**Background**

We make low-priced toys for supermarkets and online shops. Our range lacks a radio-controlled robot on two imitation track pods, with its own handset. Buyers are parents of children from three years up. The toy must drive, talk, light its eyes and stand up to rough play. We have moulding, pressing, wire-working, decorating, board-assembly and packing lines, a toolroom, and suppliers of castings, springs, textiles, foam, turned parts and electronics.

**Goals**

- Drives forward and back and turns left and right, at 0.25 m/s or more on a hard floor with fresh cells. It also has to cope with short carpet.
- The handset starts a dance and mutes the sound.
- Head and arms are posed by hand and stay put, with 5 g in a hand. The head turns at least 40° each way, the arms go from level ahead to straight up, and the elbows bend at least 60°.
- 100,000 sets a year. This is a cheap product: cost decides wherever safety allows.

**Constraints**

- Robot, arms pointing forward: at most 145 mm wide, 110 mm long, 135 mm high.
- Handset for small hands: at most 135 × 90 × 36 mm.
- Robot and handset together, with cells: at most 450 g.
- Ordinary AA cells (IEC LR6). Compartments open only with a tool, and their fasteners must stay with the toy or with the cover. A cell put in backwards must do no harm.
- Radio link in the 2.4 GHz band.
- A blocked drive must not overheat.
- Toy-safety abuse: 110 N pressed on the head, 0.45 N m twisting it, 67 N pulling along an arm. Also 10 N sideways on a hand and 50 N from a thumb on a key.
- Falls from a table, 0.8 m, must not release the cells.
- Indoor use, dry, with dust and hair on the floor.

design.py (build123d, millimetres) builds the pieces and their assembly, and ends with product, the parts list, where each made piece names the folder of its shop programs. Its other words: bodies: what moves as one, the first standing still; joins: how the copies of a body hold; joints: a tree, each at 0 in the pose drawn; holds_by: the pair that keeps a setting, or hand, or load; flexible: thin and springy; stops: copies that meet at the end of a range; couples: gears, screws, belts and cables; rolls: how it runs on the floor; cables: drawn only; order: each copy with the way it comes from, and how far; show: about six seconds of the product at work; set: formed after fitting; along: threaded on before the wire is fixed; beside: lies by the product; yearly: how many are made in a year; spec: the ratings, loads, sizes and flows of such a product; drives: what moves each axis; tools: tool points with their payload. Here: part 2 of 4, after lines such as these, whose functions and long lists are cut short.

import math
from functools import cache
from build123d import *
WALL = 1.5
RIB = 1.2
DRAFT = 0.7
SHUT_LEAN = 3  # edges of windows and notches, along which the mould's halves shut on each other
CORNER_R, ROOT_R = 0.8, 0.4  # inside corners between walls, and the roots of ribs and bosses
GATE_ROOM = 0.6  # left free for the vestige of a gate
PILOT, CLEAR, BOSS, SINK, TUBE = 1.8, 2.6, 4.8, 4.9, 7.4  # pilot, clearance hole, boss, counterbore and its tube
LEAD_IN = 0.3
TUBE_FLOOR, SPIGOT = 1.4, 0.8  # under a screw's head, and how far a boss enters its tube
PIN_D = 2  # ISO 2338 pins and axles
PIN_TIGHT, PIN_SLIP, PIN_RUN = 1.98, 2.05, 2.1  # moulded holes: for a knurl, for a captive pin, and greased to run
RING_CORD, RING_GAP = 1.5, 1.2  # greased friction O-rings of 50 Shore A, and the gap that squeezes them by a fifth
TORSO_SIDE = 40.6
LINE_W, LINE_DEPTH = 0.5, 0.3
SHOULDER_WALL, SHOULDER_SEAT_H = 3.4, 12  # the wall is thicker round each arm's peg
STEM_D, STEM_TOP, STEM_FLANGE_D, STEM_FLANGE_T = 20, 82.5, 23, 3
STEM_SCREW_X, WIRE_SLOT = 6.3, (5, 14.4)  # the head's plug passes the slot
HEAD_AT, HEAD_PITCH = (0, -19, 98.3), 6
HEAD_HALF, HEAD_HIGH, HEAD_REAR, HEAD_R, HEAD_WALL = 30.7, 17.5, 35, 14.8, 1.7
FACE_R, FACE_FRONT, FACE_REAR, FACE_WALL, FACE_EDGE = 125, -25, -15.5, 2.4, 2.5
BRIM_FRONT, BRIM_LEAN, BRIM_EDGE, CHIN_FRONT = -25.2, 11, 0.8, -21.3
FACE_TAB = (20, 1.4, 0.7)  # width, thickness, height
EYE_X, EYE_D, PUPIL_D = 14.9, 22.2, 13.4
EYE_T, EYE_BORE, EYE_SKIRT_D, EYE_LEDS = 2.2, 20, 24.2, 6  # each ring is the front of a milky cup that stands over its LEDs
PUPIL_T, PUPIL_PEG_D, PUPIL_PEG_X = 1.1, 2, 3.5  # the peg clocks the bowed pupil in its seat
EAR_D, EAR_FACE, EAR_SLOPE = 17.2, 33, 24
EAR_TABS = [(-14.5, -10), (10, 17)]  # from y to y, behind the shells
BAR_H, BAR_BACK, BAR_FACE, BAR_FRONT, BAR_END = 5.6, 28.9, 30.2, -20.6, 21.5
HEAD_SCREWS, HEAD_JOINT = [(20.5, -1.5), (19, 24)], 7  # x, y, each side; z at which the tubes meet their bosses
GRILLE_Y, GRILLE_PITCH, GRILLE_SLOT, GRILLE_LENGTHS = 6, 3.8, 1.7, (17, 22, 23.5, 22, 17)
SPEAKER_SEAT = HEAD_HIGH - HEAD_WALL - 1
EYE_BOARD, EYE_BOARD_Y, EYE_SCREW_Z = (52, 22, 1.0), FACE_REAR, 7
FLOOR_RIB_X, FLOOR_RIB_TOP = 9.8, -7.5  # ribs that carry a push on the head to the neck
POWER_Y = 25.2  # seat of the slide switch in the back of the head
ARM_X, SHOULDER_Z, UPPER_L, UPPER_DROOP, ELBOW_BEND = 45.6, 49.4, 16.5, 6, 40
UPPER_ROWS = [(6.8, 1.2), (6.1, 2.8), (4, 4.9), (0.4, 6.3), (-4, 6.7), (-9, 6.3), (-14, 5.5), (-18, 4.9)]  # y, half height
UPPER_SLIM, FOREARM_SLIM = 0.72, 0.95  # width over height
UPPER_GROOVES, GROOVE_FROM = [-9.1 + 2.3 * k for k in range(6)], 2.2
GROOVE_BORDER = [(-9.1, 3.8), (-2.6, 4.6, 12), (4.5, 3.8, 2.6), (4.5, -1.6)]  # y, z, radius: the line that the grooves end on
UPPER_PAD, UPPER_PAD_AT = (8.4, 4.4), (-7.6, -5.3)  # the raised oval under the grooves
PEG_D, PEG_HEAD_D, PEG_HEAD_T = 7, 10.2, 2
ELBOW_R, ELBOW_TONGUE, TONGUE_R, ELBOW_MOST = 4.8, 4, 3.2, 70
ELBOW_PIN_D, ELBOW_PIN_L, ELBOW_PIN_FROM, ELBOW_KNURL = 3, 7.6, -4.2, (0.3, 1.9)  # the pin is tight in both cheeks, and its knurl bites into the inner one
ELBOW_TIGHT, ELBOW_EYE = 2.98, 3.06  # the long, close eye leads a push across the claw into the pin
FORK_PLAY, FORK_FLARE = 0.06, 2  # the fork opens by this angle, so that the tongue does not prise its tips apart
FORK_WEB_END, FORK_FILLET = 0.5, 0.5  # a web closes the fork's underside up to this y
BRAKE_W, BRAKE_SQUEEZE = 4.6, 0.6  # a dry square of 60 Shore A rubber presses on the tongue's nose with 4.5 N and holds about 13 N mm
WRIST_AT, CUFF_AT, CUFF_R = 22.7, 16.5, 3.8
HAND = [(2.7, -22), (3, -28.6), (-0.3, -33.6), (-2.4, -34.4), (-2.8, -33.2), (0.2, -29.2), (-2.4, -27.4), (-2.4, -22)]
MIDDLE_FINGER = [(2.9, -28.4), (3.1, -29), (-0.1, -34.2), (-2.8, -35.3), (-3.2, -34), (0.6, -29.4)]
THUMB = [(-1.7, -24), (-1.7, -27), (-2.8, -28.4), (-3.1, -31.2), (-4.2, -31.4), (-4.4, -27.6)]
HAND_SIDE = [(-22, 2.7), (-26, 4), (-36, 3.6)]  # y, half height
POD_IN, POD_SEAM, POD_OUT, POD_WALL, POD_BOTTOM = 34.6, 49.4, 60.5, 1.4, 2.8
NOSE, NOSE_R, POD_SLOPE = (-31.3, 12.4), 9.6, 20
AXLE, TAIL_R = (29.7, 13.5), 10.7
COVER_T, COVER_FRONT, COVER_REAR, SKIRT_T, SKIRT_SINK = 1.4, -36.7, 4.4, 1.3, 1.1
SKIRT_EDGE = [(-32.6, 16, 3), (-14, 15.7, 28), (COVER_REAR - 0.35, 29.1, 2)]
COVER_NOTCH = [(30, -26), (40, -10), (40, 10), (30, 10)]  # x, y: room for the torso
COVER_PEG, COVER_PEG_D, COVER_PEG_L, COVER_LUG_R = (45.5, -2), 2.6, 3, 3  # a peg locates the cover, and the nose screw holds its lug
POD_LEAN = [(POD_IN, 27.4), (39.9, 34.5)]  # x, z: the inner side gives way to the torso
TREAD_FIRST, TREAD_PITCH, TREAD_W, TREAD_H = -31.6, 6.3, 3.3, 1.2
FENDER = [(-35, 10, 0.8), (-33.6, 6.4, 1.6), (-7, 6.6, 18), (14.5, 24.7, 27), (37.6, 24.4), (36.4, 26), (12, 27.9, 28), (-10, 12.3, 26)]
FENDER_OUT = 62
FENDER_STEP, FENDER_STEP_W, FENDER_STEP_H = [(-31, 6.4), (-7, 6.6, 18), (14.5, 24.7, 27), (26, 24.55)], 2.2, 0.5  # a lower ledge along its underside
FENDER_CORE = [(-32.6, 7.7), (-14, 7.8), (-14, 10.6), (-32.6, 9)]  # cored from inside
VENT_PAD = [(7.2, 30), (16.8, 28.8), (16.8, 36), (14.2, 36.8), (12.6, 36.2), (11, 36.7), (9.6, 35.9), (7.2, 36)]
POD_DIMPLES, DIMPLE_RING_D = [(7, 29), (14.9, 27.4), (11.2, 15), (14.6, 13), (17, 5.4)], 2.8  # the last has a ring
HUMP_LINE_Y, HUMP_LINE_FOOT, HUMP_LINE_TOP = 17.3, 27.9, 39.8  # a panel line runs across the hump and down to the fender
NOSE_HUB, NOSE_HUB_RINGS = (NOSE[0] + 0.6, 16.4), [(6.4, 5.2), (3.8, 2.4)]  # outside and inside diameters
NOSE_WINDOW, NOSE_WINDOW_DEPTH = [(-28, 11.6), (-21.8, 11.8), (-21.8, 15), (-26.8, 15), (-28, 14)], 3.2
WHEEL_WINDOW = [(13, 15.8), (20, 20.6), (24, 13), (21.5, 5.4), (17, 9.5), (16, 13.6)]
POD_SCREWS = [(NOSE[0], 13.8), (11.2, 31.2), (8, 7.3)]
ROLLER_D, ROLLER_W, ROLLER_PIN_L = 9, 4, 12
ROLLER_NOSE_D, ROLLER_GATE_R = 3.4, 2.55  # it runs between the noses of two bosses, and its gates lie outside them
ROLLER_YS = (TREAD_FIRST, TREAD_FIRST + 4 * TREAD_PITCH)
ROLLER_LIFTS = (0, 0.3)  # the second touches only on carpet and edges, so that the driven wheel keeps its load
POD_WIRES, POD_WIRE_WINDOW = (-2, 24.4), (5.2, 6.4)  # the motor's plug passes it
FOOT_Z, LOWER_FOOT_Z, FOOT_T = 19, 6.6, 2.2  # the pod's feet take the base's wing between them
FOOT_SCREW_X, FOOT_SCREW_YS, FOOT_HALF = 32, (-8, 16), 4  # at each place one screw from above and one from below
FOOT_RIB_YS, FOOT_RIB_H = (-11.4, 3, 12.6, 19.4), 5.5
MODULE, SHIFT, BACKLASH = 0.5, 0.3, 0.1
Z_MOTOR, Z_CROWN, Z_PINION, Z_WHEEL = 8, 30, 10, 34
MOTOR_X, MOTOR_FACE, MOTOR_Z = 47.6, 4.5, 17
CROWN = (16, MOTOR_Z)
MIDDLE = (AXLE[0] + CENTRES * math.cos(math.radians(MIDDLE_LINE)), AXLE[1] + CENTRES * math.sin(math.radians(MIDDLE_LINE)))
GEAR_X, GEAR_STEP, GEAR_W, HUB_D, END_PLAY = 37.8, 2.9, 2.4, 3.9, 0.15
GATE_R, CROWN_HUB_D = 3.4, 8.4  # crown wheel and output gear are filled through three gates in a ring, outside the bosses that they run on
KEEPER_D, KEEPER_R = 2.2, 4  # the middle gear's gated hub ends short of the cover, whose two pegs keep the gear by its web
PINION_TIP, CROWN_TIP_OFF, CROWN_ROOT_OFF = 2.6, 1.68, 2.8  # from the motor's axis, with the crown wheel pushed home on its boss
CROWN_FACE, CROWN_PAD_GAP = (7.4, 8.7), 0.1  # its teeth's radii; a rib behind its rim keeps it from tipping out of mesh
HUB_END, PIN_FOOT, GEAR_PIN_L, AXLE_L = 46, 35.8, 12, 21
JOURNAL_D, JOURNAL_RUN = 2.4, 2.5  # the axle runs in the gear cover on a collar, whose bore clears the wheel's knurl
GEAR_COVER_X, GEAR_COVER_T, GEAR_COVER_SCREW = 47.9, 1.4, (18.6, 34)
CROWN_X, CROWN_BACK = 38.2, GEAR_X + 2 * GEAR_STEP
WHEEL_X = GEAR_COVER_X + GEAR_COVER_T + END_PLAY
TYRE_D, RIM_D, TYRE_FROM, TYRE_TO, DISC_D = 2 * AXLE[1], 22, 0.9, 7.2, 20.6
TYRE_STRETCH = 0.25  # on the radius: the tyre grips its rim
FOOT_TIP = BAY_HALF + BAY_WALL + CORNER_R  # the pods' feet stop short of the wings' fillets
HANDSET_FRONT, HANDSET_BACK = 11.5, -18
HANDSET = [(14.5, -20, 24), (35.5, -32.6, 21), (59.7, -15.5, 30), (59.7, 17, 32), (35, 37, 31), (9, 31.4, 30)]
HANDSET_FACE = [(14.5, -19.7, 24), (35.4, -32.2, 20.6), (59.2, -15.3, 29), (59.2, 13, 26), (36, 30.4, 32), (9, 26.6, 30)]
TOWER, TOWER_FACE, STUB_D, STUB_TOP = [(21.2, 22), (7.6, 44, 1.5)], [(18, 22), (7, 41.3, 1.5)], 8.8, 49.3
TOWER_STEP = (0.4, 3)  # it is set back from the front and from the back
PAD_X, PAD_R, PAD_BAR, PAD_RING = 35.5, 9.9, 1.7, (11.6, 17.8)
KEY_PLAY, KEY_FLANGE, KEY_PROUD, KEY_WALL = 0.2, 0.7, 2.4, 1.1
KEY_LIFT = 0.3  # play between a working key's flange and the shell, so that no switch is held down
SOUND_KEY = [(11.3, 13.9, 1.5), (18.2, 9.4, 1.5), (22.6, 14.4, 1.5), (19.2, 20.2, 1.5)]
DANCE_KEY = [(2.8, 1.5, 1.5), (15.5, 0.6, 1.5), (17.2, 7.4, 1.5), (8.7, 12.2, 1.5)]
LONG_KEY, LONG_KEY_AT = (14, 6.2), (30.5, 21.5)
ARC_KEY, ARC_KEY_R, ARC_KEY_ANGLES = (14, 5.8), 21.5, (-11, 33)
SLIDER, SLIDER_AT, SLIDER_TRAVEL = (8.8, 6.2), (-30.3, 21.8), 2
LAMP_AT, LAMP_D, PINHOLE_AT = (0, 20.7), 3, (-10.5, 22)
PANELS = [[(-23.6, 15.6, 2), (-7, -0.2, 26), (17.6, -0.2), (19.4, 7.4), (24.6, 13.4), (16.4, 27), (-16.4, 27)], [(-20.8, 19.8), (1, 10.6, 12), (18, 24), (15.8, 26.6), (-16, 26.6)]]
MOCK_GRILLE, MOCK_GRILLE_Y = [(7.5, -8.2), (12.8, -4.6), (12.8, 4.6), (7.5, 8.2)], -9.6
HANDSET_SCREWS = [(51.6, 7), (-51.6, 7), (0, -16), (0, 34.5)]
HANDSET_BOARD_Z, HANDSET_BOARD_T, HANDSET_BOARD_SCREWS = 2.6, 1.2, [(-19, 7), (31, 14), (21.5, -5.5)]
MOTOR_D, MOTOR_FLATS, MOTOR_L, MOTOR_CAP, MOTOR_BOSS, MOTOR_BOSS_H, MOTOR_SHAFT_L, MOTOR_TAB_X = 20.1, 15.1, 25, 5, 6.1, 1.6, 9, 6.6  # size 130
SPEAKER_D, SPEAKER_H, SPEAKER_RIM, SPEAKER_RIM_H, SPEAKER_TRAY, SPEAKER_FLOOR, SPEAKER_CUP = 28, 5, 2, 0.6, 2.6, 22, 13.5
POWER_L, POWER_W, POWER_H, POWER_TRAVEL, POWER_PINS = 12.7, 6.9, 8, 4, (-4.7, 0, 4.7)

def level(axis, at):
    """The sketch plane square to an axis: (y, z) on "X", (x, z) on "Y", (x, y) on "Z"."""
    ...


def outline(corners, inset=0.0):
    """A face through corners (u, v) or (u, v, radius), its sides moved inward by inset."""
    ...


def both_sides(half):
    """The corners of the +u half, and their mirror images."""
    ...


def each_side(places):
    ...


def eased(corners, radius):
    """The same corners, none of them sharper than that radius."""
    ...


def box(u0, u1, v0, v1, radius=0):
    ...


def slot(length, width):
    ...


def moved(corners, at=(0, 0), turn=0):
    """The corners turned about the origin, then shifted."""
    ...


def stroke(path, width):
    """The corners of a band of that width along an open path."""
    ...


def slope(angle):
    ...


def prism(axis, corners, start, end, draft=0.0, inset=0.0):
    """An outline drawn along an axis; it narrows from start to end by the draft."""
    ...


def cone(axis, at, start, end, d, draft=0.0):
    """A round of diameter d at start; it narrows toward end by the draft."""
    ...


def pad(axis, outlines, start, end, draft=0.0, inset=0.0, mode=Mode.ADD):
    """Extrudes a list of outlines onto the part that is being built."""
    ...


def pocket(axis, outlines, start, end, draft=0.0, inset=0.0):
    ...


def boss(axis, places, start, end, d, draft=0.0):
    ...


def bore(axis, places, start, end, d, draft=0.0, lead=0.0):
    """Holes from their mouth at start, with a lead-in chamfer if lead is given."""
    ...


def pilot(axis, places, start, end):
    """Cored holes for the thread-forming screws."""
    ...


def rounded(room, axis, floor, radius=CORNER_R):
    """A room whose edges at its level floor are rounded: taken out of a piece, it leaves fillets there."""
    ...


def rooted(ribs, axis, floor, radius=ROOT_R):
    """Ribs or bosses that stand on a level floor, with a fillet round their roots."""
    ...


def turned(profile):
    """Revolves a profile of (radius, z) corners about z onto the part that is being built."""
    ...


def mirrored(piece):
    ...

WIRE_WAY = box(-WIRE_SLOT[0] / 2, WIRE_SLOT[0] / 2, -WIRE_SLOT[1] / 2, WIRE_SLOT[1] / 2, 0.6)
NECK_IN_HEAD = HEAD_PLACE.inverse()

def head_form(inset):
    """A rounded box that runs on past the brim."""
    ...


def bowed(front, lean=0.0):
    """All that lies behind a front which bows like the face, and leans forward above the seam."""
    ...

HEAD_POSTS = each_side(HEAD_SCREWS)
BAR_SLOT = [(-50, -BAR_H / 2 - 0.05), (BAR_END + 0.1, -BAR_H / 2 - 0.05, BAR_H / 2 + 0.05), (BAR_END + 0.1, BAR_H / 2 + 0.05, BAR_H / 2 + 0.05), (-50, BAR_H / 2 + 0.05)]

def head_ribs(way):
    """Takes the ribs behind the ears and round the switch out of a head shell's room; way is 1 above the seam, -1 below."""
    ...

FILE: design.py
def head_openings(way):
    """Slots for the ears and the switch, and the groove for the face's tab."""
    wide, thick, high = FACE_TAB
    for side in (1, -1):
        pocket("X", [BAR_SLOT], side * (BAR_BACK - RIB), side * 40)
        bore("X", [(0, 0)], side * (BAR_BACK - RIB - 0.05), side * 40, EAR_D + 0.1)
    pocket("Z", [box(-POWER_L / 2 - 0.1, POWER_L / 2 + 0.1, POWER_Y, POWER_Y + POWER_H + 0.15)], way * 0.5, way * (POWER_W / 2 + 0.1))
    pocket("Y", [box(-4.5, 4.5, -2, 2)], HEAD_REAR - 3, HEAD_REAR + 1)
    pocket("Z", [box(-wide / 2 - 0.1, wide / 2 + 0.1, FACE_REAR - thick - 0.05, FACE_REAR + 0.05)], way * 14, way * (HEAD_HIGH - HEAD_WALL + high))


@cache
def make_hood():
    ceiling = HEAD_HIGH - HEAD_WALL
    with BuildPart() as hood:
        add(head_form(0))
        add(bowed(BRIM_FRONT, BRIM_LEAN), mode=Mode.INTERSECT)
        fillet(hood.faces().filter_by(GeomType.CONE).sort_by(SortBy.AREA)[-1].edges(), BRIM_EDGE)
        split(bisect_by=Plane.XY, keep=Keep.TOP)
        with BuildPart(mode=Mode.SUBTRACT) as room:
            add(head_form(HEAD_WALL))
            bore("Z", HEAD_POSTS, HEAD_JOINT - SPIGOT, 20, BOSS, -0.5)
            fillet(room.edges(Select.NEW), ROOT_R)
            head_ribs(1)
            behind_switch = room.edges().filter_by_position(Axis.X, -POWER_L, POWER_L).filter_by_position(Axis.Y, POWER_Y + 3, HEAD_REAR).filter_by_position(Axis.Z, 2, ceiling)
            fillet(behind_switch.filter_by(GeomType.BSPLINE).filter_by(lambda edge: edge.length > 10), ROOT_R)
            add(rooted(cone("Z", (0, GRILLE_Y), SPEAKER_SEAT - 1.8, ceiling, SPEAKER_D + 0.2 + 2 * RIB), "Z", ceiling, RIB / 2), mode=Mode.SUBTRACT)  # the speaker's seat
        bore("Z", [(0, GRILLE_Y)], SPEAKER_SEAT - 1.8, SPEAKER_SEAT, SPEAKER_D + 0.2, lead=LEAD_IN)
        bore("Z", [(0, GRILLE_Y)], SPEAKER_SEAT, ceiling, SPEAKER_D - 2 * SPEAKER_RIM + 0.4)
        pocket("Z", [moved(slot(length, GRILLE_SLOT), (0, GRILLE_Y + (k - 2) * GRILLE_PITCH)) for k, length in enumerate(GRILLE_LENGTHS)], ceiling, HEAD_HIGH)
        pilot("Z", HEAD_POSTS, HEAD_JOINT - SPIGOT, ceiling - 0.8)
        head_openings(1)
    return hood.part


def neck_socket(grown=0.0):
    """The recess under the head that the stem enters; it stands upright while the head is pitched."""
    return NECK_IN_HEAD * cone("Z", (0, 0), STEM_TOP + grown, STEM_TOP - 9, STEM_D + 2 * grown, -HEAD_PITCH - 1.5)


def in_head(x, y, z):
    return tuple((NECK_IN_HEAD * Pos(x, y, z)).position)


@cache
def make_lower_head():
    neck_y = in_head(0, 0, STEM_TOP + WALL / 2)[1]
    with BuildPart() as shell:
        add(head_form(0))
        add(bowed(CHIN_FRONT, -1), mode=Mode.INTERSECT)
        split(bisect_by=Plane.XY, keep=Keep.BOTTOM)
        boss("Z", HEAD_POSTS, -1, HEAD_JOINT, TUBE + 0.8)
        with BuildPart(mode=Mode.SUBTRACT):
            add(head_form(HEAD_WALL))
            bore("Z", HEAD_POSTS, HEAD_JOINT + 1, -20, TUBE, -0.5)
            add(neck_socket(WALL), mode=Mode.SUBTRACT)
            pocket("Z", [box(x - 0.5, x + 0.5, FACE_REAR + 4, 40) for x in (FLOOR_RIB_X, -FLOOR_RIB_X)], FLOOR_RIB_TOP, -20, -0.5)
            pocket("Z", [box(-32, 32, y - 0.5, y + 0.5) for y in (HEAD_SCREWS[0][1], neck_y - 9)], FLOOR_RIB_TOP, -20, -0.5)
            head_ribs(-1)
        add(neck_socket(), mode=Mode.SUBTRACT)
        bore("Z", each_side([(STEM_SCREW_X, neck_y)]), -10, -20, CLEAR + 0.1)
        pocket("Z", [moved(WIRE_WAY, (0, neck_y))], -10, -20)
        bore("Z", HEAD_POSTS, HEAD_JOINT - SPIGOT - TUBE_FLOOR, -20, SINK, -0.5)
        bore("Z", HEAD_POSTS, HEAD_JOINT, HEAD_JOINT - SPIGOT, BOSS + 0.15, lead=LEAD_IN)
        bore("Z", HEAD_POSTS, HEAD_JOINT, 0, CLEAR)
        head_openings(-1)
    return shell.part


FACE_OUTLINE = box(-HEAD_HALF, HEAD_HALF, -HEAD_HIGH, HEAD_HIGH, HEAD_R)
EYES = each_side([(EYE_X, 0)])


@cache
def make_face_plate():
    wide, thick, high = FACE_TAB
    screws, edge = [(0, EYE_SCREW_Z), (0, -EYE_SCREW_Z)], HEAD_HIGH - HEAD_WALL
    with BuildPart() as face:
        pad("Y", [FACE_OUTLINE], FACE_REAR, FACE_FRONT - 1, DRAFT, HEAD_WALL + 0.1)
        add(bowed(FACE_FRONT), mode=Mode.INTERSECT)
        fillet(face.faces().filter_by(GeomType.CYLINDER).sort_by(SortBy.AREA)[-1].edges(), FACE_EDGE)
        pad("Y", [box(-wide / 2, wide / 2, -edge - high + 0.05, edge + high - 0.05)], FACE_REAR, FACE_REAR - thick)
        with BuildPart(mode=Mode.SUBTRACT):
            pad("Y", [FACE_OUTLINE], FACE_REAR, FACE_FRONT, DRAFT, HEAD_WALL + 0.1 + WALL)
            add(bowed(FACE_FRONT + FACE_WALL), mode=Mode.INTERSECT)
            bore("Y", screws, FACE_REAR, FACE_FRONT, BOSS, -DRAFT)
        bore("Y", EYES, FACE_REAR, FACE_FRONT - 1, EYE_D + 0.1)
        pilot("Y", screws, FACE_REAR, FACE_REAR - 7)
    return face.part


PUPIL_PEG = (EYE_X + PUPIL_PEG_X, 0)


@cache
def make_eye_ring():
    """It enters the face from behind, up to the shoulder of its skirt."""
    with BuildPart() as ring:
        boss("Y", EYES[:1], FACE_REAR - 0.1, FACE_FRONT, EYE_SKIRT_D, DRAFT)
        add(bowed(FACE_FRONT + FACE_WALL), mode=Mode.INTERSECT)
        boss("Y", EYES[:1], FACE_REAR - 1, FACE_FRONT - 1, EYE_D)
        add(bowed(FACE_FRONT), mode=Mode.INTERSECT)
        with BuildPart(mode=Mode.SUBTRACT):
            boss("Y", EYES[:1], FACE_REAR, FACE_FRONT, EYE_BORE, DRAFT)
            add(bowed(FACE_FRONT + EYE_T), mode=Mode.INTERSECT)
        with BuildPart(mode=Mode.SUBTRACT):  # the pupil's seat
            boss("Y", EYES[:1], FACE_REAR, FACE_FRONT - 1, PUPIL_D + 0.1)
            add(bowed(FACE_FRONT + PUPIL_T), mode=Mode.SUBTRACT)
        bore("Y", [PUPIL_PEG], FACE_FRONT, FACE_REAR, PUPIL_PEG_D + 0.1)
    return ring.part


@cache
def make_pupil():
    with BuildPart() as pupil:
        boss("Y", EYES[:1], FACE_REAR, FACE_FRONT - 1, PUPIL_D)
        add(bowed(FACE_FRONT + PUPIL_T), mode=Mode.SUBTRACT)
        boss("Y", [PUPIL_PEG], FACE_FRONT, FACE_FRONT + EYE_T + 1.6, PUPIL_PEG_D)
        add(bowed(FACE_FRONT), mode=Mode.INTERSECT)
    return pupil.part


@cache
def make_ear():
    with BuildPart() as ear:
        boss("X", [(0, 0)], HEAD_HALF, EAR_FACE, EAR_D, EAR_SLOPE)
        fillet(ear.faces().sort_by(Axis.X)[-1].edges(), 0.4)
        boss("X", [(0, 0)], HEAD_HALF, BAR_BACK - RIB, EAR_D)
        pad("X", [[(BAR_FRONT, -BAR_H / 2), (BAR_END, -BAR_H / 2, BAR_H / 2), (BAR_END, BAR_H / 2, BAR_H / 2), (BAR_FRONT, BAR_H / 2)]], BAR_BACK, BAR_FACE)
        with BuildSketch(Plane.XY):  # the bar climbs to the disc
            Polygon((BAR_BACK, -11), (BAR_FACE, -11), (EAR_FACE - 0.6, -7), (EAR_FACE - 0.6, 7), (BAR_FACE, 11), (BAR_BACK, 11), align=None)
        extrude(amount=BAR_H / 2, both=True)
        pad("X", [box(y0, y1, -BAR_H / 2 - 1.3, BAR_H / 2 + 1.3) for y0, y1 in EAR_TABS], BAR_BACK, BAR_BACK - RIB)
        bore("X", [(0, 0)], BAR_BACK - RIB, EAR_FACE - WALL, EAR_D - 2 * WALL, 5)
    return ear.part


# ---- arms (the left one, reaching along -y from its joint) ----
ELBOW = (-UPPER_L, 0)
PEG_FROM = TORSO_SIDE + 0.05 - ARM_X
PEG_TO = TORSO_SIDE - SHOULDER_WALL - RING_GAP - ARM_X
ELBOW_SOCKET = moved([(-9, 9), (2, 9), (5.9, -1.6, ELBOW_R + 0.2), (-3, -9), (-9, -9)], ELBOW)


def elbow_socket(side, reach=7):
    """Room for one cheek of the forearm, beside the tongue."""
    return prism("X", ELBOW_SOCKET, side * ELBOW_TONGUE / 2, side * reach, -1)


@cache
def upper_form(inset):
    with BuildPart() as form:
        for y, high in UPPER_ROWS[bool(inset):]:
            with BuildSketch(level("Y", y - inset * (y > 5))):
                Ellipse(high - inset, high * UPPER_SLIM - inset, rotation=90)
        loft()
    return form.part


@cache
def make_left_upper_arm():
    nose = (-TONGUE_R, TONGUE_R * slope(ELBOW_MOST / 2))
    heel, back = [(y, nose[1] + (y + TONGUE_R) / slope(ELBOW_MOST)) for y in (3.4, 5.4)]
    tongue = [(FORK_WEB_END, -TONGUE_R), (-TONGUE_R, -TONGUE_R, TONGUE_R), (*nose, TONGUE_R), heel]
    half = ELBOW_TONGUE / 2
    with BuildPart() as arm:
        add(upper_form(0))
        with BuildPart(mode=Mode.SUBTRACT):  # grooves across the outer side
            pad("X", [box(y - LINE_W / 2, y + LINE_W / 2, -3.6, 6) for y in UPPER_GROOVES], GROOVE_FROM, 7)
            pad("X", [GROOVE_BORDER + [(-12, -7), (-12, GROOVE_BORDER[0][1])]], GROOVE_FROM, 7, mode=Mode.INTERSECT)
            pad("X", [stroke(GROOVE_BORDER, LINE_W)], GROOVE_FROM, 7)
            add(upper_form(LINE_DEPTH), mode=Mode.SUBTRACT)
        with BuildPart():
            pad("X", [moved(slot(*UPPER_PAD), UPPER_PAD_AT)], 0.5, 7)
            add(upper_form(-LINE_DEPTH), mode=Mode.INTERSECT)
        add([elbow_socket(1), elbow_socket(-1)], mode=Mode.SUBTRACT)
        pocket("X", [moved([(FORK_WEB_END, -9), tongue[0], heel, back, (back[0], 9), (-9, 9), (-9, -9)], ELBOW)], -half, half)  # the web's end stops the forearm straight, the upper flat bent
        with BuildPart() as blade:
            pad("X", [moved(tongue, ELBOW)], -half, half)
            rim = blade.edges().filter_by(Axis.X, reverse=True)
            chamfer(rim - rim.filter_by(GeomType.LINE).sort_by(SortBy.LENGTH)[-2:], FORK_FILLET * 0.8)
        bore("X", [ELBOW], -half, half, ELBOW_EYE)
        boss("X", [(0, 0)], -3, PEG_FROM, PEG_D + 1.6)
        boss("X", [(0, 0)], PEG_FROM, PEG_TO, PEG_D)
        boss("X", [(0, 0)], PEG_TO, PEG_TO - PEG_HEAD_T, PEG_HEAD_D)
        bore("X", [(0, 0)], PEG_TO - PEG_HEAD_T, PEG_FROM + 0.4, PEG_D - 3.6, 1)
        pocket("Z", [moved(slot(12.4, 4.6), (0, -2.6), 90)], -8, 3.9, 2)  # cored from below
    return arm.part


BRAKE_OUTLINE, BRAKE_SEAT = box(-BRAKE_W / 2, BRAKE_W / 2, -BRAKE_W / 2, BRAKE_W / 2, 0.5), BRAKE_SQUEEZE - TONGUE_R - BRAKE_W


def forearm_core():
    """The fork for the upper arm's tongue, the pocket for the friction pad, and the hollow beyond it."""
    root, floor, half = TONGUE_R + 0.02, TONGUE_R + 0.15, ELBOW_TONGUE / 2 + FORK_PLAY
    with BuildPart() as core:
        pad("X", [[(7, -8), (7, 8), (-root, 8), (-root, -floor, TONGUE_R), (FORK_WEB_END, -floor), (FORK_WEB_END, -8)]], -5, 5)
        pad("Y", [box(-half, half, -9, 9)], -root, 8, -FORK_FLARE, mode=Mode.INTERSECT)
        fillet(core.edges().filter_by(Axis.X, reverse=True).filter_by_position(Axis.Y, -9, FORK_WEB_END - 0.1), FORK_FILLET)
        pad("Y", [box(-half + 0.03, half - 0.03, -BRAKE_W / 2 - 0.1, BRAKE_W / 2 + 0.1, 0.4)], 0, BRAKE_SEAT)
        with BuildSketch(level("Y", BRAKE_SEAT)):
            RectangleRounded(3, 2.4, 0.9)
        with BuildSketch(level("Y", -WRIST_AT - 2.6)):
            RectangleRounded(2.3, 2, 0.7)
        loft()
    return core.part


@cache
def make_left_forearm():
    side_view = [(y, z) for y, z in HAND_SIDE] + [(y, -z) for y, z in HAND_SIDE[::-1]]
    with BuildPart() as arm:
        with BuildSketch(Plane.YZ):
            with BuildLine():
                CenterArc((0, 0), ELBOW_R, 0, 90)
                Spline((0, ELBOW_R), (-8, ELBOW_R - 0.25), (-CUFF_AT, CUFF_R - 0.35), tangents=((-1, 0), (-1, -0.12)))
                Polyline((-CUFF_AT, CUFF_R - 0.35), (-CUFF_AT - 0.3, CUFF_R), (1.3 - WRIST_AT, CUFF_R), (0.8 - WRIST_AT, CUFF_R + 0.5), (-WRIST_AT, CUFF_R + 0.5), (-WRIST_AT, 0), (ELBOW_R, 0))
            make_face()
        revolve(axis=Axis.Y)
        scale(by=(FOREARM_SLIM, 1, 1), about=(0, 0, 0))
        with BuildPart():  # the claw: three fingers and a thumb
            for way in (1, -1):
                pad("Z", [HAND], 0, way * 4.5, DRAFT)
                pad("Z", [MIDDLE_FINGER], 0, way * 1.3, DRAFT)
                pad("Z", [[(2, -23.4), (3.4, -24), (3.7, -27.8), (2, -28.4)]], 0, way * 2.2, DRAFT)
            pad("Z", [THUMB], 0, 4.5, DRAFT)
            pad("X", [side_view], -7, 7, mode=Mode.INTERSECT)
        add(forearm_core(), mode=Mode.SUBTRACT)
        bore("X", [(0, 0)], -6, ELBOW_PIN_FROM + ELBOW_PIN_L, ELBOW_TIGHT)
    return arm.part


def pin_profile(d, length):
    return [(0, 0), (d / 2 - 0.2, 0), (d / 2, 0.2), (d / 2, length - 0.2), (d / 2 - 0.2, length), (0, length)]


@cache
def make_elbow_pin():
    with BuildPart() as pin:
        turned(pin_profile(ELBOW_PIN_D, ELBOW_PIN_L))
    return pin.part


@cache
def make_elbow_pad():
    with BuildPart() as brake:
        pad("Z", [BRAKE_OUTLINE], 0, ELBOW_TONGUE)
    return brake.part


@cache
def make_right_upper_arm():
    return mirrored(make_left_upper_arm())


@cache
def make_right_forearm():
    return mirrored(make_left_forearm())


# ---- pods ----
def deck(y, above=0.0):
    """Height of the pod's sloping top at y, or of a face that lies above it."""
    return NOSE[1] + (NOSE_R + above) / math.cos(math.radians(POD_SLOPE)) + (y - NOSE[0]) * slope(POD_SLOPE)


POD_FRONT, POD_TAIL = NOSE[0] - NOSE_R, AXLE[0] + TAIL_R
POD_TRACK = [(32, 37.3, 17), (POD_TAIL, 20.5, 10), (POD_TAIL, POD_BOTTOM, TAIL_R), (POD_FRONT, POD_BOTTOM, NOSE_R), (POD_FRONT, deck(POD_FRONT), NOSE_R)]
POD_SKIN = POD_TRACK + [(COVER_REAR + 0.2, deck(COVER_REAR + 0.2)), (COVER_REAR + 0.2, deck(COVER_REAR + 0.2, COVER_T)), (15.5, deck(15.5, COVER_T), 22)]
POD_ROOM = POD_TRACK + [(19, deck(19), 16)]
SKIRT_TOP = (SKIRT_EDGE[-1][0] + (42 - SKIRT_EDGE[-1][1]) * slope(SHUT_LEAN), 42)
SKIRT = [(COVER_FRONT - 1.3, deck(COVER_FRONT, COVER_T) + 1.5)] + SKIRT_EDGE + [SKIRT_TOP]
SKIRT_SEAT = [(-44, 26), (-38.2, 19.4)] + [(-34, 15.4, 0)] + SKIRT_EDGE[1:] + [SKIRT_TOP]
NOSE_SEAT = [(POD_FRONT + 1.4, POD_BOTTOM + 1.4, NOSE_R - 1.4), (-21.4, POD_BOTTOM + 1.4), (-21.4, 20.6), (POD_FRONT + 1.4, 20.6, NOSE_R - 1.4)]
BACKING = [(-45, 0), (-20, 0), (-20, 14.2), (-13.4, 14.2, 14), (COVER_REAR + 1.6, 28.4), (COVER_REAR + 1.6, 45), (-45, 45)]
ROLLERS = [(y, ROLLER_D / 2 + lift) for y, lift in zip(ROLLER_YS, ROLLER_LIFTS)]
GEAR_PINS = [CROWN, MIDDLE]


def treads(tail):
    """The ribs of the imitation track: along the floor, round the nose and, if tail, round the rear."""
    rib = lambda r: box(-TREAD_W / 2, TREAD_W / 2, -r - TREAD_H, -r + 0.7)
    ribs = [moved(rib(0), (TREAD_FIRST + k * TREAD_PITCH, POD_BOTTOM)) for k in range(10)]
    ribs += [moved(rib(NOSE_R - 0.1), NOSE, -k * math.degrees(TREAD_PITCH / NOSE_R)) for k in (1, 2, 3)]
    return ribs + [moved(rib(TAIL_R - 0.1), AXLE, 10 + k * math.degrees(TREAD_PITCH / TAIL_R)) for k in range(3) if tail]


def lean(inset=0.0):
    """What the pod's inner side gives up to the torso."""
    (x0, z0), (x1, z1) = POD_LEAN
    return prism("Y", [(x0 - 0.3 * (x1 - x0), z0 - 0.3 * (z1 - z0)), (x1, z1), (x1, 50), (20, 50), (20, z0 - 0.3 * (z1 - z0))], -45, 45, inset=-inset)


def pod_core(start, floors, inset):
    """Adds the room in a pod shell, from start to its two floors: the deeper one, and the one behind the skirt's seat. Its corners are rounded."""
    rooms = []
    for floor in floors:
        with BuildPart() as room:
            pad("X", [POD_ROOM], start, floor, DRAFT, inset)
            add(lean(POD_WALL), mode=Mode.SUBTRACT)
            fillet(room.edges().filter_by(lambda edge: min(abs(end.X - start) for end in edge.vertices()) > 1), POD_WALL / 2)
        rooms.append(room.part)
    add(rooms[0])
    pocket("X", [BACKING], start, floors[0])
    add(rooms[1])


def motor_seat():
    """The can's outline, widening toward the seam."""
    high = MOTOR_FLATS / 2 + 0.02
    with BuildPart() as seat:
        pad("Y", [moved([(-11, -high + 0.04), (1.8, -high - 0.1), (11, -high + 0.01), (11, high - 0.01), (1.8, high + 0.1), (-11, high - 0.04)], (MOTOR_X, MOTOR_Z))], MOTOR_FACE, MOTOR_FACE - MOTOR_L)
        add(cone("Y", (MOTOR_X, MOTOR_Z), MOTOR_FACE, MOTOR_FACE - MOTOR_L, MOTOR_D + 0.04), mode=Mode.INTERSECT)
    return seat.part


def cradles(end, tops):
    """Takes the motor's two cradle ribs and the rollers' bosses out of a pod shell's room."""
    way = math.copysign(1, end - POD_SEAM)
    for y, top in zip((MOTOR_FACE - 3, MOTOR_FACE - 18), tops):
        add(rooted(prism("X", box(y - RIB / 2, y + RIB / 2, 0, top), POD_SEAM + way * 0.3, end, -0.5), "X", end - way * WALL), mode=Mode.SUBTRACT)
    bore("X", ROLLERS, POD_SEAM, end, PIN_D + 2.2, -0.5)

def roller_windows(end):
    way = math.copysign(1, end - POD_SEAM)
    face = POD_SEAM + way * (ROLLER_W / 2 + END_PLAY)
    bore("X", ROLLERS, POD_SEAM, face, ROLLER_D + 1)
    with BuildPart() as groove:  # room for the vestiges of the roller's gates, whichever way round it goes in
        boss("X", ROLLERS, face, face + way * GATE_ROOM, 2 * ROLLER_GATE_R + 2)
        bore("X", ROLLERS, face, face + way * GATE_ROOM, ROLLER_NOSE_D)
    add(groove.part, mode=Mode.SUBTRACT)
    bore("X", ROLLERS, face, POD_SEAM + way * (ROLLER_PIN_L / 2 + (0.3 if way > 0 else 0)), PIN_SLIP, lead=LEAD_IN)
    bore("X", ROLLERS, face, end - way * (SKIRT_SINK + POD_WALL), PIN_D - 0.4, 0.5)


def lug_slot():
    """The notch in the seam through which the cover's lug reaches the nose screw."""
    y = POD_SCREWS[0][0]
    pocket("X", [box(y - COVER_LUG_R - 0.3, y + COVER_LUG_R + 0.3, deck(y) - 4, deck(y) + 3)], POD_SEAM, GEAR_COVER_X - 0.25)


def hump_line():
    side = POD_OUT - LINE_DEPTH
    pocket("Y", [[(POD_IN, 45), (POD_IN, HUMP_LINE_TOP), (side, HUMP_LINE_TOP, 1.5), (side, HUMP_LINE_FOOT), (POD_OUT, HUMP_LINE_FOOT), (POD_OUT, 45)]], HUMP_LINE_Y, HUMP_LINE_Y + LINE_W)


def upper_foot():
    """The section of the foot that lies on the base's wing, with its ribs."""
    low, top = FOOT_Z - 0.01, FOOT_Z + FOOT_T + 0.01
    ribs = [corner for y in FOOT_RIB_YS for corner in moved([(-RIB / 2, 0, ROOT_R), (-RIB / 2, FOOT_RIB_H), (RIB / 2, FOOT_RIB_H), (RIB / 2, 0, ROOT_R)], (y, top))]
    return [(ribs[0][0], low), *ribs[1:-1], (ribs[-1][0], low)]


@cache
def make_left_pod_inner():
    floor, seat = POD_IN + WALL, POD_IN + SKIRT_SINK
    (peg_x, peg_y), foot_screws = COVER_PEG, [(FOOT_SCREW_X, y) for y in FOOT_SCREW_YS]
    with BuildPart() as shell:
        pad("X", [POD_SKIN], POD_SEAM, POD_IN, DRAFT)
        pad("X", treads(True), POD_SEAM, POD_IN + 0.2, DRAFT)
        with BuildPart(mode=Mode.SUBTRACT):
            pad("X", [SKIRT_SEAT], POD_IN, seat, inset=-0.3)
            pocket("X", [box(FOOT_SCREW_YS[0] - FOOT_HALF - 1, COVER_REAR + 1, 0, POD_LEAN[0][1])], POD_IN, seat)  # the wall stays whole behind the foot, where the cover has no skirt
        pocket("X", [NOSE_SEAT], POD_IN, seat)
        boss("X", POD_SCREWS[:1], seat, POD_IN + 0.4, TUBE)
        add(lean(), mode=Mode.SUBTRACT)
        add(rooted(prism("X", upper_foot(), POD_IN, FOOT_TIP, 0.5), "X", POD_IN))
        hump_line()
        with BuildPart(mode=Mode.SUBTRACT):
            pod_core(POD_SEAM, (floor, seat + POD_WALL), POD_WALL)
            cradles(POD_IN, (26.5, MOTOR_Z + 1))
            thrust_rib = prism("X", box(MOTOR_FACE + 0.14, MOTOR_FACE + 0.14 + RIB - 0.2, 0, 24), POD_SEAM - 0.3, POD_IN, -0.5)
            add(rooted(thrust_rib, "X", floor), mode=Mode.SUBTRACT)  # the motor's face and its end cap bear on these
            pocket("X", [box(MOTOR_FACE - MOTOR_L - 0.14 - RIB, MOTOR_FACE - MOTOR_L - 0.14, 0, MOTOR_Z - 3.6)], POD_SEAM - 0.3, POD_IN, -0.5)
            pocket("X", [box(peg_y - 2.4, peg_y + 2.4, deck(peg_y) - COVER_PEG_L, deck(peg_y) + 2, 1)], peg_x + 2.4, POD_IN, -0.5)  # socket of the cover's peg
            bore("X", POD_SCREWS[1:2], GEAR_COVER_X, POD_IN, TUBE - 0.2, -0.5)
            for at, foot in zip(POD_SCREWS[::2], (seat + POD_WALL, floor)):
                add(rooted(cone("X", at, GEAR_COVER_X, foot, TUBE - 0.2, -0.5), "X", foot), mode=Mode.SUBTRACT)
            bore("X", [GEAR_COVER_SCREW], GEAR_COVER_X, POD_IN, BOSS, -0.5)
            bore("X", [MIDDLE, AXLE], GEAR_X - END_PLAY, POD_IN, BOSS)
            bore("X", [CROWN], CROWN_X, POD_IN, BOSS)
            pocket("X", [box(MOTOR_FACE + 0.6, CROWN[0] - CROWN_FACE[0] + 0.6, MOTOR_Z - RIB / 2, MOTOR_Z + RIB / 2)], CROWN_BACK - CROWN_PAD_GAP, POD_IN, -0.5)  # backs the crown wheel's rim at the mesh
        add(motor_seat(), mode=Mode.SUBTRACT)
        half = MOTOR_BOSS / 2 + 0.05
        pocket("Y", [moved([(-half, -half, half), (5, -half - 0.1), (5, half + 0.1), (-half, half, half - 0.1)], (MOTOR_X, MOTOR_Z))], MOTOR_FACE, MOTOR_FACE + 1.6)
        roller_windows(POD_IN)
        lug_slot()
        for at, face in zip(GEAR_PINS, (CROWN_X, GEAR_X - END_PLAY)):
            bore("X", [at], face, PIN_FOOT, PIN_TIGHT, lead=0.2)
        bore("X", [AXLE], GEAR_X - END_PLAY, PIN_FOOT - END_PLAY, PIN_RUN, lead=LEAD_IN)
        pilot("X", [GEAR_COVER_SCREW], GEAR_COVER_X, GEAR_COVER_X - 6.5)
        bore("X", POD_SCREWS, GEAR_COVER_X - TUBE_FLOOR, POD_IN - 1, SINK - 0.1, -0.5)
        bore("X", POD_SCREWS, GEAR_COVER_X, POD_IN, CLEAR)
        pocket("X", [moved(box(-POD_WIRE_WINDOW[0] / 2, POD_WIRE_WINDOW[0] / 2, -POD_WIRE_WINDOW[1] / 2, POD_WIRE_WINDOW[1] / 2, 0.8), POD_WIRES)], POD_IN - ROOT_R, seat + POD_WALL)
        pad("X", [box(y - FOOT_HALF, y + FOOT_HALF, LOWER_FOOT_Z - FOOT_T - 0.02, LOWER_FOOT_Z + 0.02) for y in FOOT_SCREW_YS], POD_IN + 0.2, FOOT_TIP, 0.5)  # these enter the wing's hollow
        bore("Z", foot_screws, LOWER_FOOT_Z - FOOT_T - 0.5, FOOT_Z + FOOT_T + 1, CLEAR)
        bore("Z", [COVER_PEG], deck(peg_y) + 1, deck(peg_y) - COVER_PEG_L - 1.5, COVER_PEG_D + 0.2)
    return shell.part


def wheel_arch():
    """Room for the tyre inside the outer shell."""
    bore("X", [AXLE], POD_SEAM, WHEEL_X + TYRE_TO + 0.6, TYRE_D + 1.8, SHUT_LEAN)


def wheel_notch():
    """The wheel's disc shows through it."""
    notch = DISC_D / 2 + 0.3
    pocket("X", [[(AXLE[0] - notch, AXLE[1] + notch, notch), (45, AXLE[1] + notch), (45, 0), (26.9, 0), (26.9, AXLE[1] - notch), (AXLE[0] - notch, AXLE[1] - notch, 7.7)]], POD_SEAM, FENDER_OUT + 1)


@cache
def make_left_pod_outer():
    floor, seat = POD_OUT - WALL, POD_OUT - SKIRT_SINK
    end = GEAR_COVER_X + GEAR_COVER_T  # the bosses bear on the gear cover and on the pod cover's lug
    with BuildPart() as shell:
        pad("X", [[POD_SKIN[-1], *POD_TRACK[:2], (POD_TAIL, -15, 5), (-60, -15, 5), (-60, 30, 5), (-10, deck(-10, COVER_T) + 3, 5), (-3, deck(-3, COVER_T), 5)]], POD_SEAM, POD_OUT, DRAFT)
        fillet(shell.faces().sort_by(Axis.X)[-1].edges(), 1.8)  # the hump's rounded edge
        pad("X", [[(45, 45), (45, POD_BOTTOM), *POD_SKIN[3:6], (COVER_REAR + 0.2, 45)]], POD_SEAM, POD_OUT, DRAFT, mode=Mode.INTERSECT)
        pad("X", treads(False), POD_SEAM, POD_OUT - 0.2, DRAFT)
        pocket("X", [SKIRT_SEAT], POD_OUT, seat, inset=-0.3)
        pocket("X", [NOSE_SEAT], POD_OUT, seat)
        for outer, inner in NOSE_HUB_RINGS:
            boss("X", [NOSE_HUB], seat - 0.2, seat + 0.15, outer)
            bore("X", [NOSE_HUB], seat - 0.2, seat + 0.15, inner)
        hump_line()
        pad("X", [stroke(FENDER_STEP, FENDER_STEP_W)], floor + 0.1, POD_OUT + FENDER_STEP_H, 3)
        pad("X", [FENDER], floor + 0.1, FENDER_OUT, 3)
        pad("X", [VENT_PAD], POD_OUT - 1, POD_OUT + 1)
        boss("X", [(9.4, 8.7)], POD_OUT, POD_OUT + 1.6, 7.6, 42)  # the mock idler's hub
        boss("X", [(9.4, 8.7)], POD_OUT + 1.6, POD_OUT + 2.3, 3.6, 40)
        boss("X", POD_DIMPLES[-1:], POD_OUT, POD_OUT + 0.4, DIMPLE_RING_D)
        bore("X", POD_DIMPLES, POD_OUT + 1, POD_OUT - 0.5, 1.2)
        pocket("X", [box(-7, -1, 4.2, 5.3)], POD_OUT, POD_OUT - 0.4)
        boss("X", POD_SCREWS, end, POD_SEAM + 1, BOSS + 1)
        with BuildPart(mode=Mode.SUBTRACT):
            pod_core(POD_SEAM - 2, (floor, seat - POD_WALL), POD_WALL - 2 * slope(DRAFT))
            cradles(POD_OUT, (26.5, 30))
            pocket("X", [NOSE_WINDOW], seat - NOSE_WINDOW_DEPTH - 1, POD_OUT, inset=-1)
            for at, foot in zip(POD_SCREWS, (seat - POD_WALL, floor, floor)):
                add(rooted(cone("X", at, GEAR_COVER_X - 0.1, foot, BOSS, -0.5), "X", foot), mode=Mode.SUBTRACT)
        pocket("X", [FENDER_CORE], seat - POD_WALL, POD_OUT, 2)
        add(motor_seat(), mode=Mode.SUBTRACT)
        roller_windows(POD_OUT)
        pilot("X", POD_SCREWS, end, seat - POD_WALL)
        wheel_arch()
        wheel_notch()
        pocket("X", [WHEEL_WINDOW], floor - 0.1, POD_OUT + 0.1)
        pocket("X", [NOSE_WINDOW], seat + 0.1, seat - NOSE_WINDOW_DEPTH, 1)
    return shell.part


def cover_section(inset):
    """The cover's channel, drawn up the slope of the pod."""
    low, high = POD_IN - 0.3 + inset * SKIRT_T, POD_OUT + 0.3 - inset * SKIRT_T
    top, r, flare = COVER_T * (1 - inset), 2.2 * (1 - inset), 20 * slope(DRAFT)
    plane = Plane((0, -45, deck(-45)), x_dir=(1, 0, 0), z_dir=(0, -1, -slope(POD_SLOPE)))
    return Solid.extrude(plane * outline([(low - flare, -20), (high + flare, -20), (high, top, r), (low, top, r)]), plane.z_dir * -65)


def cover_notch():
    return prism("Z", COVER_NOTCH, 10, 45, -SHUT_LEAN, 1)


@cache
def make_left_pod_cover():
    (y, z), peg_y = POD_SCREWS[0], COVER_PEG[1]
    lug = [(y - COVER_LUG_R - 0.1, deck(y - COVER_LUG_R) + 0.5), (y - COVER_LUG_R, z - COVER_LUG_R, 1.5), (y + COVER_LUG_R, z - COVER_LUG_R, 1.5), (y + COVER_LUG_R + 0.1, deck(y + COVER_LUG_R) + 0.5)]
    with BuildPart() as cover:
        add(cover_section(0))
        add(cover_section(1), mode=Mode.SUBTRACT)
        pad("X", [SKIRT], POD_IN - 2, POD_OUT + 2, mode=Mode.INTERSECT)
        add(cover_notch(), mode=Mode.SUBTRACT)
        bore("X", POD_SCREWS[:1], POD_IN - 2, POD_IN + 2, TUBE + 0.4)
        boss("Z", [COVER_PEG], deck(peg_y) + 0.7, deck(peg_y) - COVER_PEG_L, COVER_PEG_D)
        with BuildPart():
            pad("Z", [box(GEAR_COVER_X, GEAR_COVER_X + GEAR_COVER_T, y - 5, y + 5)], z + 11, z - COVER_LUG_R - 1, 0.5, -0.08)
            pad("X", [lug], POD_IN, POD_OUT, mode=Mode.INTERSECT)
            bore("X", [(y, z)], POD_IN, POD_OUT, CLEAR)
    return cover.part


@cache
def make_left_gear_cover():
    """Closes the gear case: it bears the pins' and the axle's outer ends."""
    edge = POD_WALL + 0.15
    corners = [(5.8, POD_BOTTOM + edge, 2), (POD_TAIL - edge, POD_BOTTOM + edge, TAIL_R - edge), (POD_TAIL - edge, 20.1, 8.4), (30.9, 35.8, 15), (19, 38.7, 10), (7.6, 34.6, 2),
               (7.6, 29, 2), (13.8, 25), (13.8, 12), (5.8, 9.4, 1.5)]
    back, to_crown = GEAR_COVER_X + GEAR_COVER_T, math.degrees(math.atan2(CROWN[1] - MIDDLE[1], CROWN[0] - MIDDLE[0]))
    with BuildPart() as cover:
        pad("X", [corners], GEAR_COVER_X, back)
        boss("X", moved([(0, KEEPER_R), (0, -KEEPER_R)], MIDDLE, to_crown), GEAR_COVER_X, GEAR_X + GEAR_STEP + GEAR_W + END_PLAY, KEEPER_D, DRAFT)
        boss("X", GEAR_PINS, GEAR_COVER_X, HUB_END + END_PLAY, BOSS - 0.5)
        boss("X", [AXLE], GEAR_COVER_X, HUB_END + END_PLAY, BOSS)
        bore("X", GEAR_PINS, HUB_END + END_PLAY, PIN_FOOT + GEAR_PIN_L + 0.3, PIN_SLIP, lead=0.2)
        bore("X", [AXLE], HUB_END + END_PLAY, back, JOURNAL_RUN, lead=0.2)
        bore("X", POD_SCREWS[1:] + [GEAR_COVER_SCREW], GEAR_COVER_X, back, CLEAR)
    return cover.part


@cache
def make_right_pod_inner():
    return mirrored(make_left_pod_inner())


@cache
def make_right_pod_outer():
    return mirrored(make_left_pod_outer())


@cache
def make_right_pod_cover():
    return mirrored(make_left_pod_cover())


@cache
def make_right_gear_cover():
    return mirrored(make_left_gear_cover())


# ---- gears and wheels, each along z ----
PRESSURE = math.radians(20)


def half_tooth(teeth, shift, radius):
    """Half the angle of an involute tooth at that radius."""
    pitch, involute = MODULE * teeth / 2, lambda a: math.tan(a) - a
    thick = MODULE * (math.pi / 2 + 2 * shift * math.tan(PRESSURE)) - BACKLASH / 2
    return thick / 2 / pitch + involute(PRESSURE) - involute(math.acos(min(1, pitch * math.cos(PRESSURE) / radius)))


def spur(teeth, shift, start, end, tip=None):
    """Adds a toothed wheel with its first tooth on +x."""
    pitch = MODULE * teeth / 2
    tip, root = tip or pitch + MODULE * (1 + shift), pitch - MODULE * (1.25 - shift)
    foot = max(root, pitch * math.cos(PRESSURE))
    flank = lambda k, side, r: Vector(r, 0).rotate(Axis.Z, 360 * k / teeth + side * math.degrees(half_tooth(teeth, shift, r)))
    edges = []
    for k in range(teeth):
        edges += [Edge.make_three_point_arc(*[flank(k, side, r) for r in (foot, (foot + tip) / 2, tip)]) for side in (1, -1)]
        edges += [Edge.make_line(flank(k, side, root), flank(k, side, foot)) for side in (1, -1) if foot > root]
        edges += [Edge.make_line(flank(k, -1, tip), flank(k, 1, tip)), Edge.make_line(flank(k, 1, root), flank(k + 1, -1, root))]
    extrude(level("Z", start) * Face(Wire(edges)), end - start, dir=(0, 0, 1))


CROWN_ROOT, CROWN_TIP = MOTOR_X - CROWN_ROOT_OFF - CROWN_X, MOTOR_X - CROWN_TIP_OFF - CROWN_X


def crown_section(radius):
    """At each radius a crown tooth is the rack that runs with the motor's pinion there."""
    rolling = radius * Z_MOTOR / Z_CROWN
    flank = math.tan(math.acos(MODULE * Z_CROWN / 2 * math.cos(PRESSURE) / radius))
    half = math.pi * radius / Z_CROWN - rolling * half_tooth(Z_MOTOR, SHIFT, rolling) - BACKLASH / 2
    line = MOTOR_X - rolling - CROWN_X
    return level("X", radius) * outline(both_sides([(half + (line - z) * flank, z) for z in (CROWN_ROOT, CROWN_TIP)]))


@cache
def make_crown_gear():
    top, back = HUB_END - CROWN_X, CROWN_BACK - CROWN_X
    tooth = Solid.make_loft([crown_section(radius).outer_wire() for radius in (CROWN_FACE[0], sum(CROWN_FACE) / 2, CROWN_FACE[1])])
    with BuildPart() as gear:
        boss("Z", [(0, 0)], 0, back, HUB_D)
        spur(Z_PINION, SHIFT, back - GEAR_STEP - END_PLAY, back)
        boss("Z", [(0, 0)], back, CROWN_ROOT, 2 * CROWN_FACE[1] + 0.2)
        with PolarLocations(0, Z_CROWN):
            add(tooth)
        boss("Z", [(0, 0)], CROWN_ROOT, top, CROWN_HUB_D)
        bore("Z", [(0, 0)], top, 0, PIN_RUN)
    return gear.part


@cache
def make_middle_gear():
    step, top = GEAR_STEP, HUB_END - GATE_ROOM - GEAR_X
    with BuildPart() as gear:
        spur(Z_PINION, SHIFT, 0, step)
        spur(Z_WHEEL, -SHIFT, step, step + GEAR_W)
        boss("Z", [(0, 0)], step + GEAR_W, top, HUB_D)
        bore("Z", [(0, 0)], top, 0, PIN_RUN)
    return gear.part


@cache
def make_output_gear():
    top = HUB_END - GEAR_X
    with BuildPart() as gear:
        spur(Z_WHEEL, -SHIFT, 0, GEAR_W)
        boss("Z", [(0, 0)], GEAR_W, top, HUB_D, 0.5)
        bore("Z", [(0, 0)], top, 0, PIN_TIGHT, lead=LEAD_IN)
    return gear.part


JOURNAL = (HUB_END - PIN_FOOT, WHEEL_X - PIN_FOOT)  # gear and wheel are pressed up to its ends
AXLE_KNURLS = [(GEAR_X - PIN_FOOT + 0.5, JOURNAL[0] - 1), (JOURNAL[1] + 1, AXLE_L - 0.8)]
AXLE_PROFILE = [*pin_profile(PIN_D, AXLE_L)[:3], (PIN_D / 2, JOURNAL[0]), (JOURNAL_D / 2, JOURNAL[0]), (JOURNAL_D / 2, JOURNAL[1]), (PIN_D / 2, JOURNAL[1]), *pin_profile(PIN_D, AXLE_L)[3:]]


@cache
def make_axle():
    with BuildPart() as axle:
        turned(AXLE_PROFILE)
    return axle.part


TYRE_MID = (TYRE_FROM + TYRE_TO) / 2
RIM = [(RIM_D / 2 + out, z) for out, z in ((-0.05, TYRE_FROM), (0, TYRE_MID - 0.9), (0.7, TYRE_MID - 0.5), (0.68, TYRE_MID + 0.5), (0, TYRE_MID + 0.9), (-0.05, TYRE_TO))]  # a bead keeps the tyre on


@cache
def make_wheel():
    """Rim for the tyre, and the stepped, domed disc that shows outside the pod."""
    rim, disc, face, hub = RIM_D / 2, DISC_D / 2, POD_OUT - WHEEL_X - 0.4, 2.4
    with BuildPart() as wheel:
        turned([(0, 0), (hub, 0), (hub + 0.15, face + 0.9), (5.2, face + 0.2), (disc - WALL - 0.1, face - 1.2), (disc - WALL, TYRE_TO - WALL), (rim - WALL, TYRE_TO - WALL), (rim - WALL + 0.1, TYRE_FROM),
                *RIM, (disc, TYRE_TO), (disc - 0.1, face - 0.3), (8.7, face + 0.5), (8.5, face + 1), (6.3, face + 1.6), (6, face + 2.4),
                (3.8, face + 3), (2, face + 4.9, 3), (0, face + 4.9)])
        bore("Z", [(0, 0)], 0, PIN_FOOT + AXLE_L - WHEEL_X, PIN_TIGHT, lead=LEAD_IN)
        bore("Z", [(0, 0)], 0, face + 3, PIN_D - 0.3, 0.5)
    return wheel.part


@cache
def make_tyre():
    with BuildPart() as tyre:
        turned([(TYRE_D / 2, TYRE_FROM, 0.8), (TYRE_D / 2, TYRE_TO, 0.8), *[(r - TYRE_STRETCH, z) for r, z in RIM[::-1]]])
    return tyre.part


@cache
def make_roller():
    with BuildPart() as roller:
        turned([(PIN_RUN / 2, -ROLLER_W / 2), (ROLLER_D / 2, -ROLLER_W / 2, 1.5), (ROLLER_D / 2, ROLLER_W / 2, 1.5), (PIN_RUN / 2, ROLLER_W / 2)])
    return roller.part


# ---- handset ----
KEY_SEAT, KEY_TOP = HANDSET_FRONT - WALL, HANDSET_FRONT + KEY_PROUD
KEY_FOOT, HANDSET_BOARD_TOP = KEY_SEAT - 1 - KEY_LIFT, HANDSET_BOARD_Z + HANDSET_BOARD_T
PAD_KEY = both_sides([(PAD_R - 0.1, PAD_BAR / 2, 1.4), (PAD_R - 0.4, PAD_R, PAD_R - 2.6)])
PAD_KEYS = {"forward": ((-PAD_X, 0), 0), "back": ((-PAD_X, 0), 180), "left": ((PAD_X, 0), 90), "right": ((PAD_X, 0), -90)}
PAD_PRESS = (0, 5.2)
KEY_MIDDLES = {"sound": (17.7, 14.4), "dance": (10.8, 5.4)}
PRESS_POINTS = {**{name: moved([PAD_PRESS], at, turn)[0] for name, (at, turn) in PAD_KEYS.items()}, **KEY_MIDDLES}
ARC_KEY_OUTLINE = [(0, -ARC_KEY[1] / 2 - 0.5, 22), (ARC_KEY[0] / 2 + 0.5, -ARC_KEY[1] / 2 + 0.7, 2.6), (ARC_KEY[0] / 2 - 0.5, ARC_KEY[1] / 2 + 0.6, 2.6), (0, ARC_KEY[1] / 2 - 0.4, 18),
                   (-ARC_KEY[0] / 2 + 0.5, ARC_KEY[1] / 2 + 0.6, 2.6), (-ARC_KEY[0] / 2 - 0.5, -ARC_KEY[1] / 2 + 0.7, 2.6)]
ARC_KEYS = [(moved([(0, -ARC_KEY_R)], (-PAD_X, 0), turn)[0], turn) for turn in ARC_KEY_ANGLES]
KEY_HOLES = ([moved(PAD_KEY, at, turn) for at, turn in PAD_KEYS.values()] + [moved(ARC_KEY_OUTLINE, at, turn) for at, turn in ARC_KEYS]
             + [SOUND_KEY, DANCE_KEY, moved(slot(*LONG_KEY), LONG_KEY_AT), moved(box(-(SLIDER[0] + SLIDER_TRAVEL) / 2 - 0.3, (SLIDER[0] + SLIDER_TRAVEL) / 2 + 0.3, -SLIDER[1] / 2, SLIDER[1] / 2, 2.4), SLIDER_AT)])


@cache
def handset_front_form(inset, corner=0):
    """The front's body and tower, moved in by inset; as a room it has rounded corners."""
    with BuildPart() as form:
        for foot, face, top in ((HANDSET, HANDSET_FACE, HANDSET_FRONT - inset), (TOWER, TOWER_FACE, HANDSET_FRONT - TOWER_STEP[0] - inset)):
            low, high = (outline(eased(both_sides(half), inset + 2 * corner if corner else 0), inset) for half in (foot, face))
            body = loft([low, level("Z", top) * high], ruled=True, mode=Mode.PRIVATE)
            add(rounded(body, "Z", top, corner) if corner else body)
    return form.part


@cache
def handset_back_form(inset, corner=0):
    floor = HANDSET_BACK + TOWER_STEP[1] + inset
    with BuildPart() as form:
        pad("Z", [both_sides(HANDSET)], 0, HANDSET_BACK + inset, 1.5, inset)
        fillet(form.faces().sort_by(Axis.Z)[0].edges(), 4.5 - inset)
        tower = prism("Z", eased(both_sides(TOWER), inset + 2.5 * corner if corner else 0), 0, floor, 3, inset)
        add(rounded(tower, "Z", floor, corner) if corner else tower)
    return form.part


def stub(keep):
    """Half of the mock aerial on the tower."""
    with BuildPart() as half:
        boss("Y", [(0, 0)], TOWER[1][1] - 1.4, STUB_TOP, STUB_D + 0.6, 4)
        fillet(half.faces().sort_by(Axis.Y)[-1].edges(), 1)
        bore("Y", [(0, 0)], TOWER[1][1], STUB_TOP - WALL, STUB_D - 2 * WALL)
        split(bisect_by=Plane.XY, keep=keep)
    return half.part


@cache
def make_handset_front():
    face, pads = HANDSET_FRONT, each_side([(PAD_X, 0)])
    with BuildPart() as shell:
        add(handset_front_form(0))
        add(stub(Keep.TOP))
        for k, panel in enumerate(PANELS):
            pad("Z", [panel], face - 0.5, face + 0.5 * (k + 1))
        with BuildPart():  # the raised rings round the pads
            boss("Z", pads, face, face + 1, 2 * PAD_RING[1], 55)
            bore("Z", pads, face, face + 1, 2 * PAD_RING[0], -55)
        pad("Z", [moved(both_sides(MOCK_GRILLE), (0, MOCK_GRILLE_Y))], face, face + 0.6, 20)
        pocket("Z", [moved(box(-0.5, 0.5, -9, 9), (3.1 * k, MOCK_GRILLE_Y)) for k in range(-3, 4)], face + 0.05, face + 1)
        boss("Z", HANDSET_SCREWS, -SPIGOT, 1, BOSS)
        with BuildPart(mode=Mode.SUBTRACT):
            add(handset_front_form(WALL, CORNER_R))
            for at, foot in zip(HANDSET_SCREWS, (KEY_SEAT, KEY_SEAT, KEY_SEAT, KEY_SEAT - TOWER_STEP[0])):
                add(rooted(cone("Z", at, 0, foot, BOSS, -DRAFT), "Z", foot), mode=Mode.SUBTRACT)
            pocket("Z", [moved(box(-2, 2, -5, 0), HANDSET_SCREWS[2])], 0, face, -DRAFT)  # ties the lowest boss to the wall
            add([rooted(cone("Z", at, HANDSET_BOARD_TOP, KEY_SEAT, BOSS, -DRAFT), "Z", KEY_SEAT) for at in HANDSET_BOARD_SCREWS], mode=Mode.SUBTRACT)
        pocket("Z", KEY_HOLES, KEY_SEAT - 0.01, face + 2, inset=-KEY_PLAY)
        bore("Z", [LAMP_AT], face + 1, face + 0.2, LAMP_D + 4.6, 55)
        bore("Z", [LAMP_AT], KEY_SEAT, face + 1, LAMP_D + 0.3)
        bore("Z", [PINHOLE_AT], face + 1, face - 0.4, 2.6)
        pilot("Z", HANDSET_SCREWS, -SPIGOT, KEY_SEAT - 0.6)
        pilot("Z", HANDSET_BOARD_SCREWS, HANDSET_BOARD_TOP, KEY_SEAT)
    return shell.part
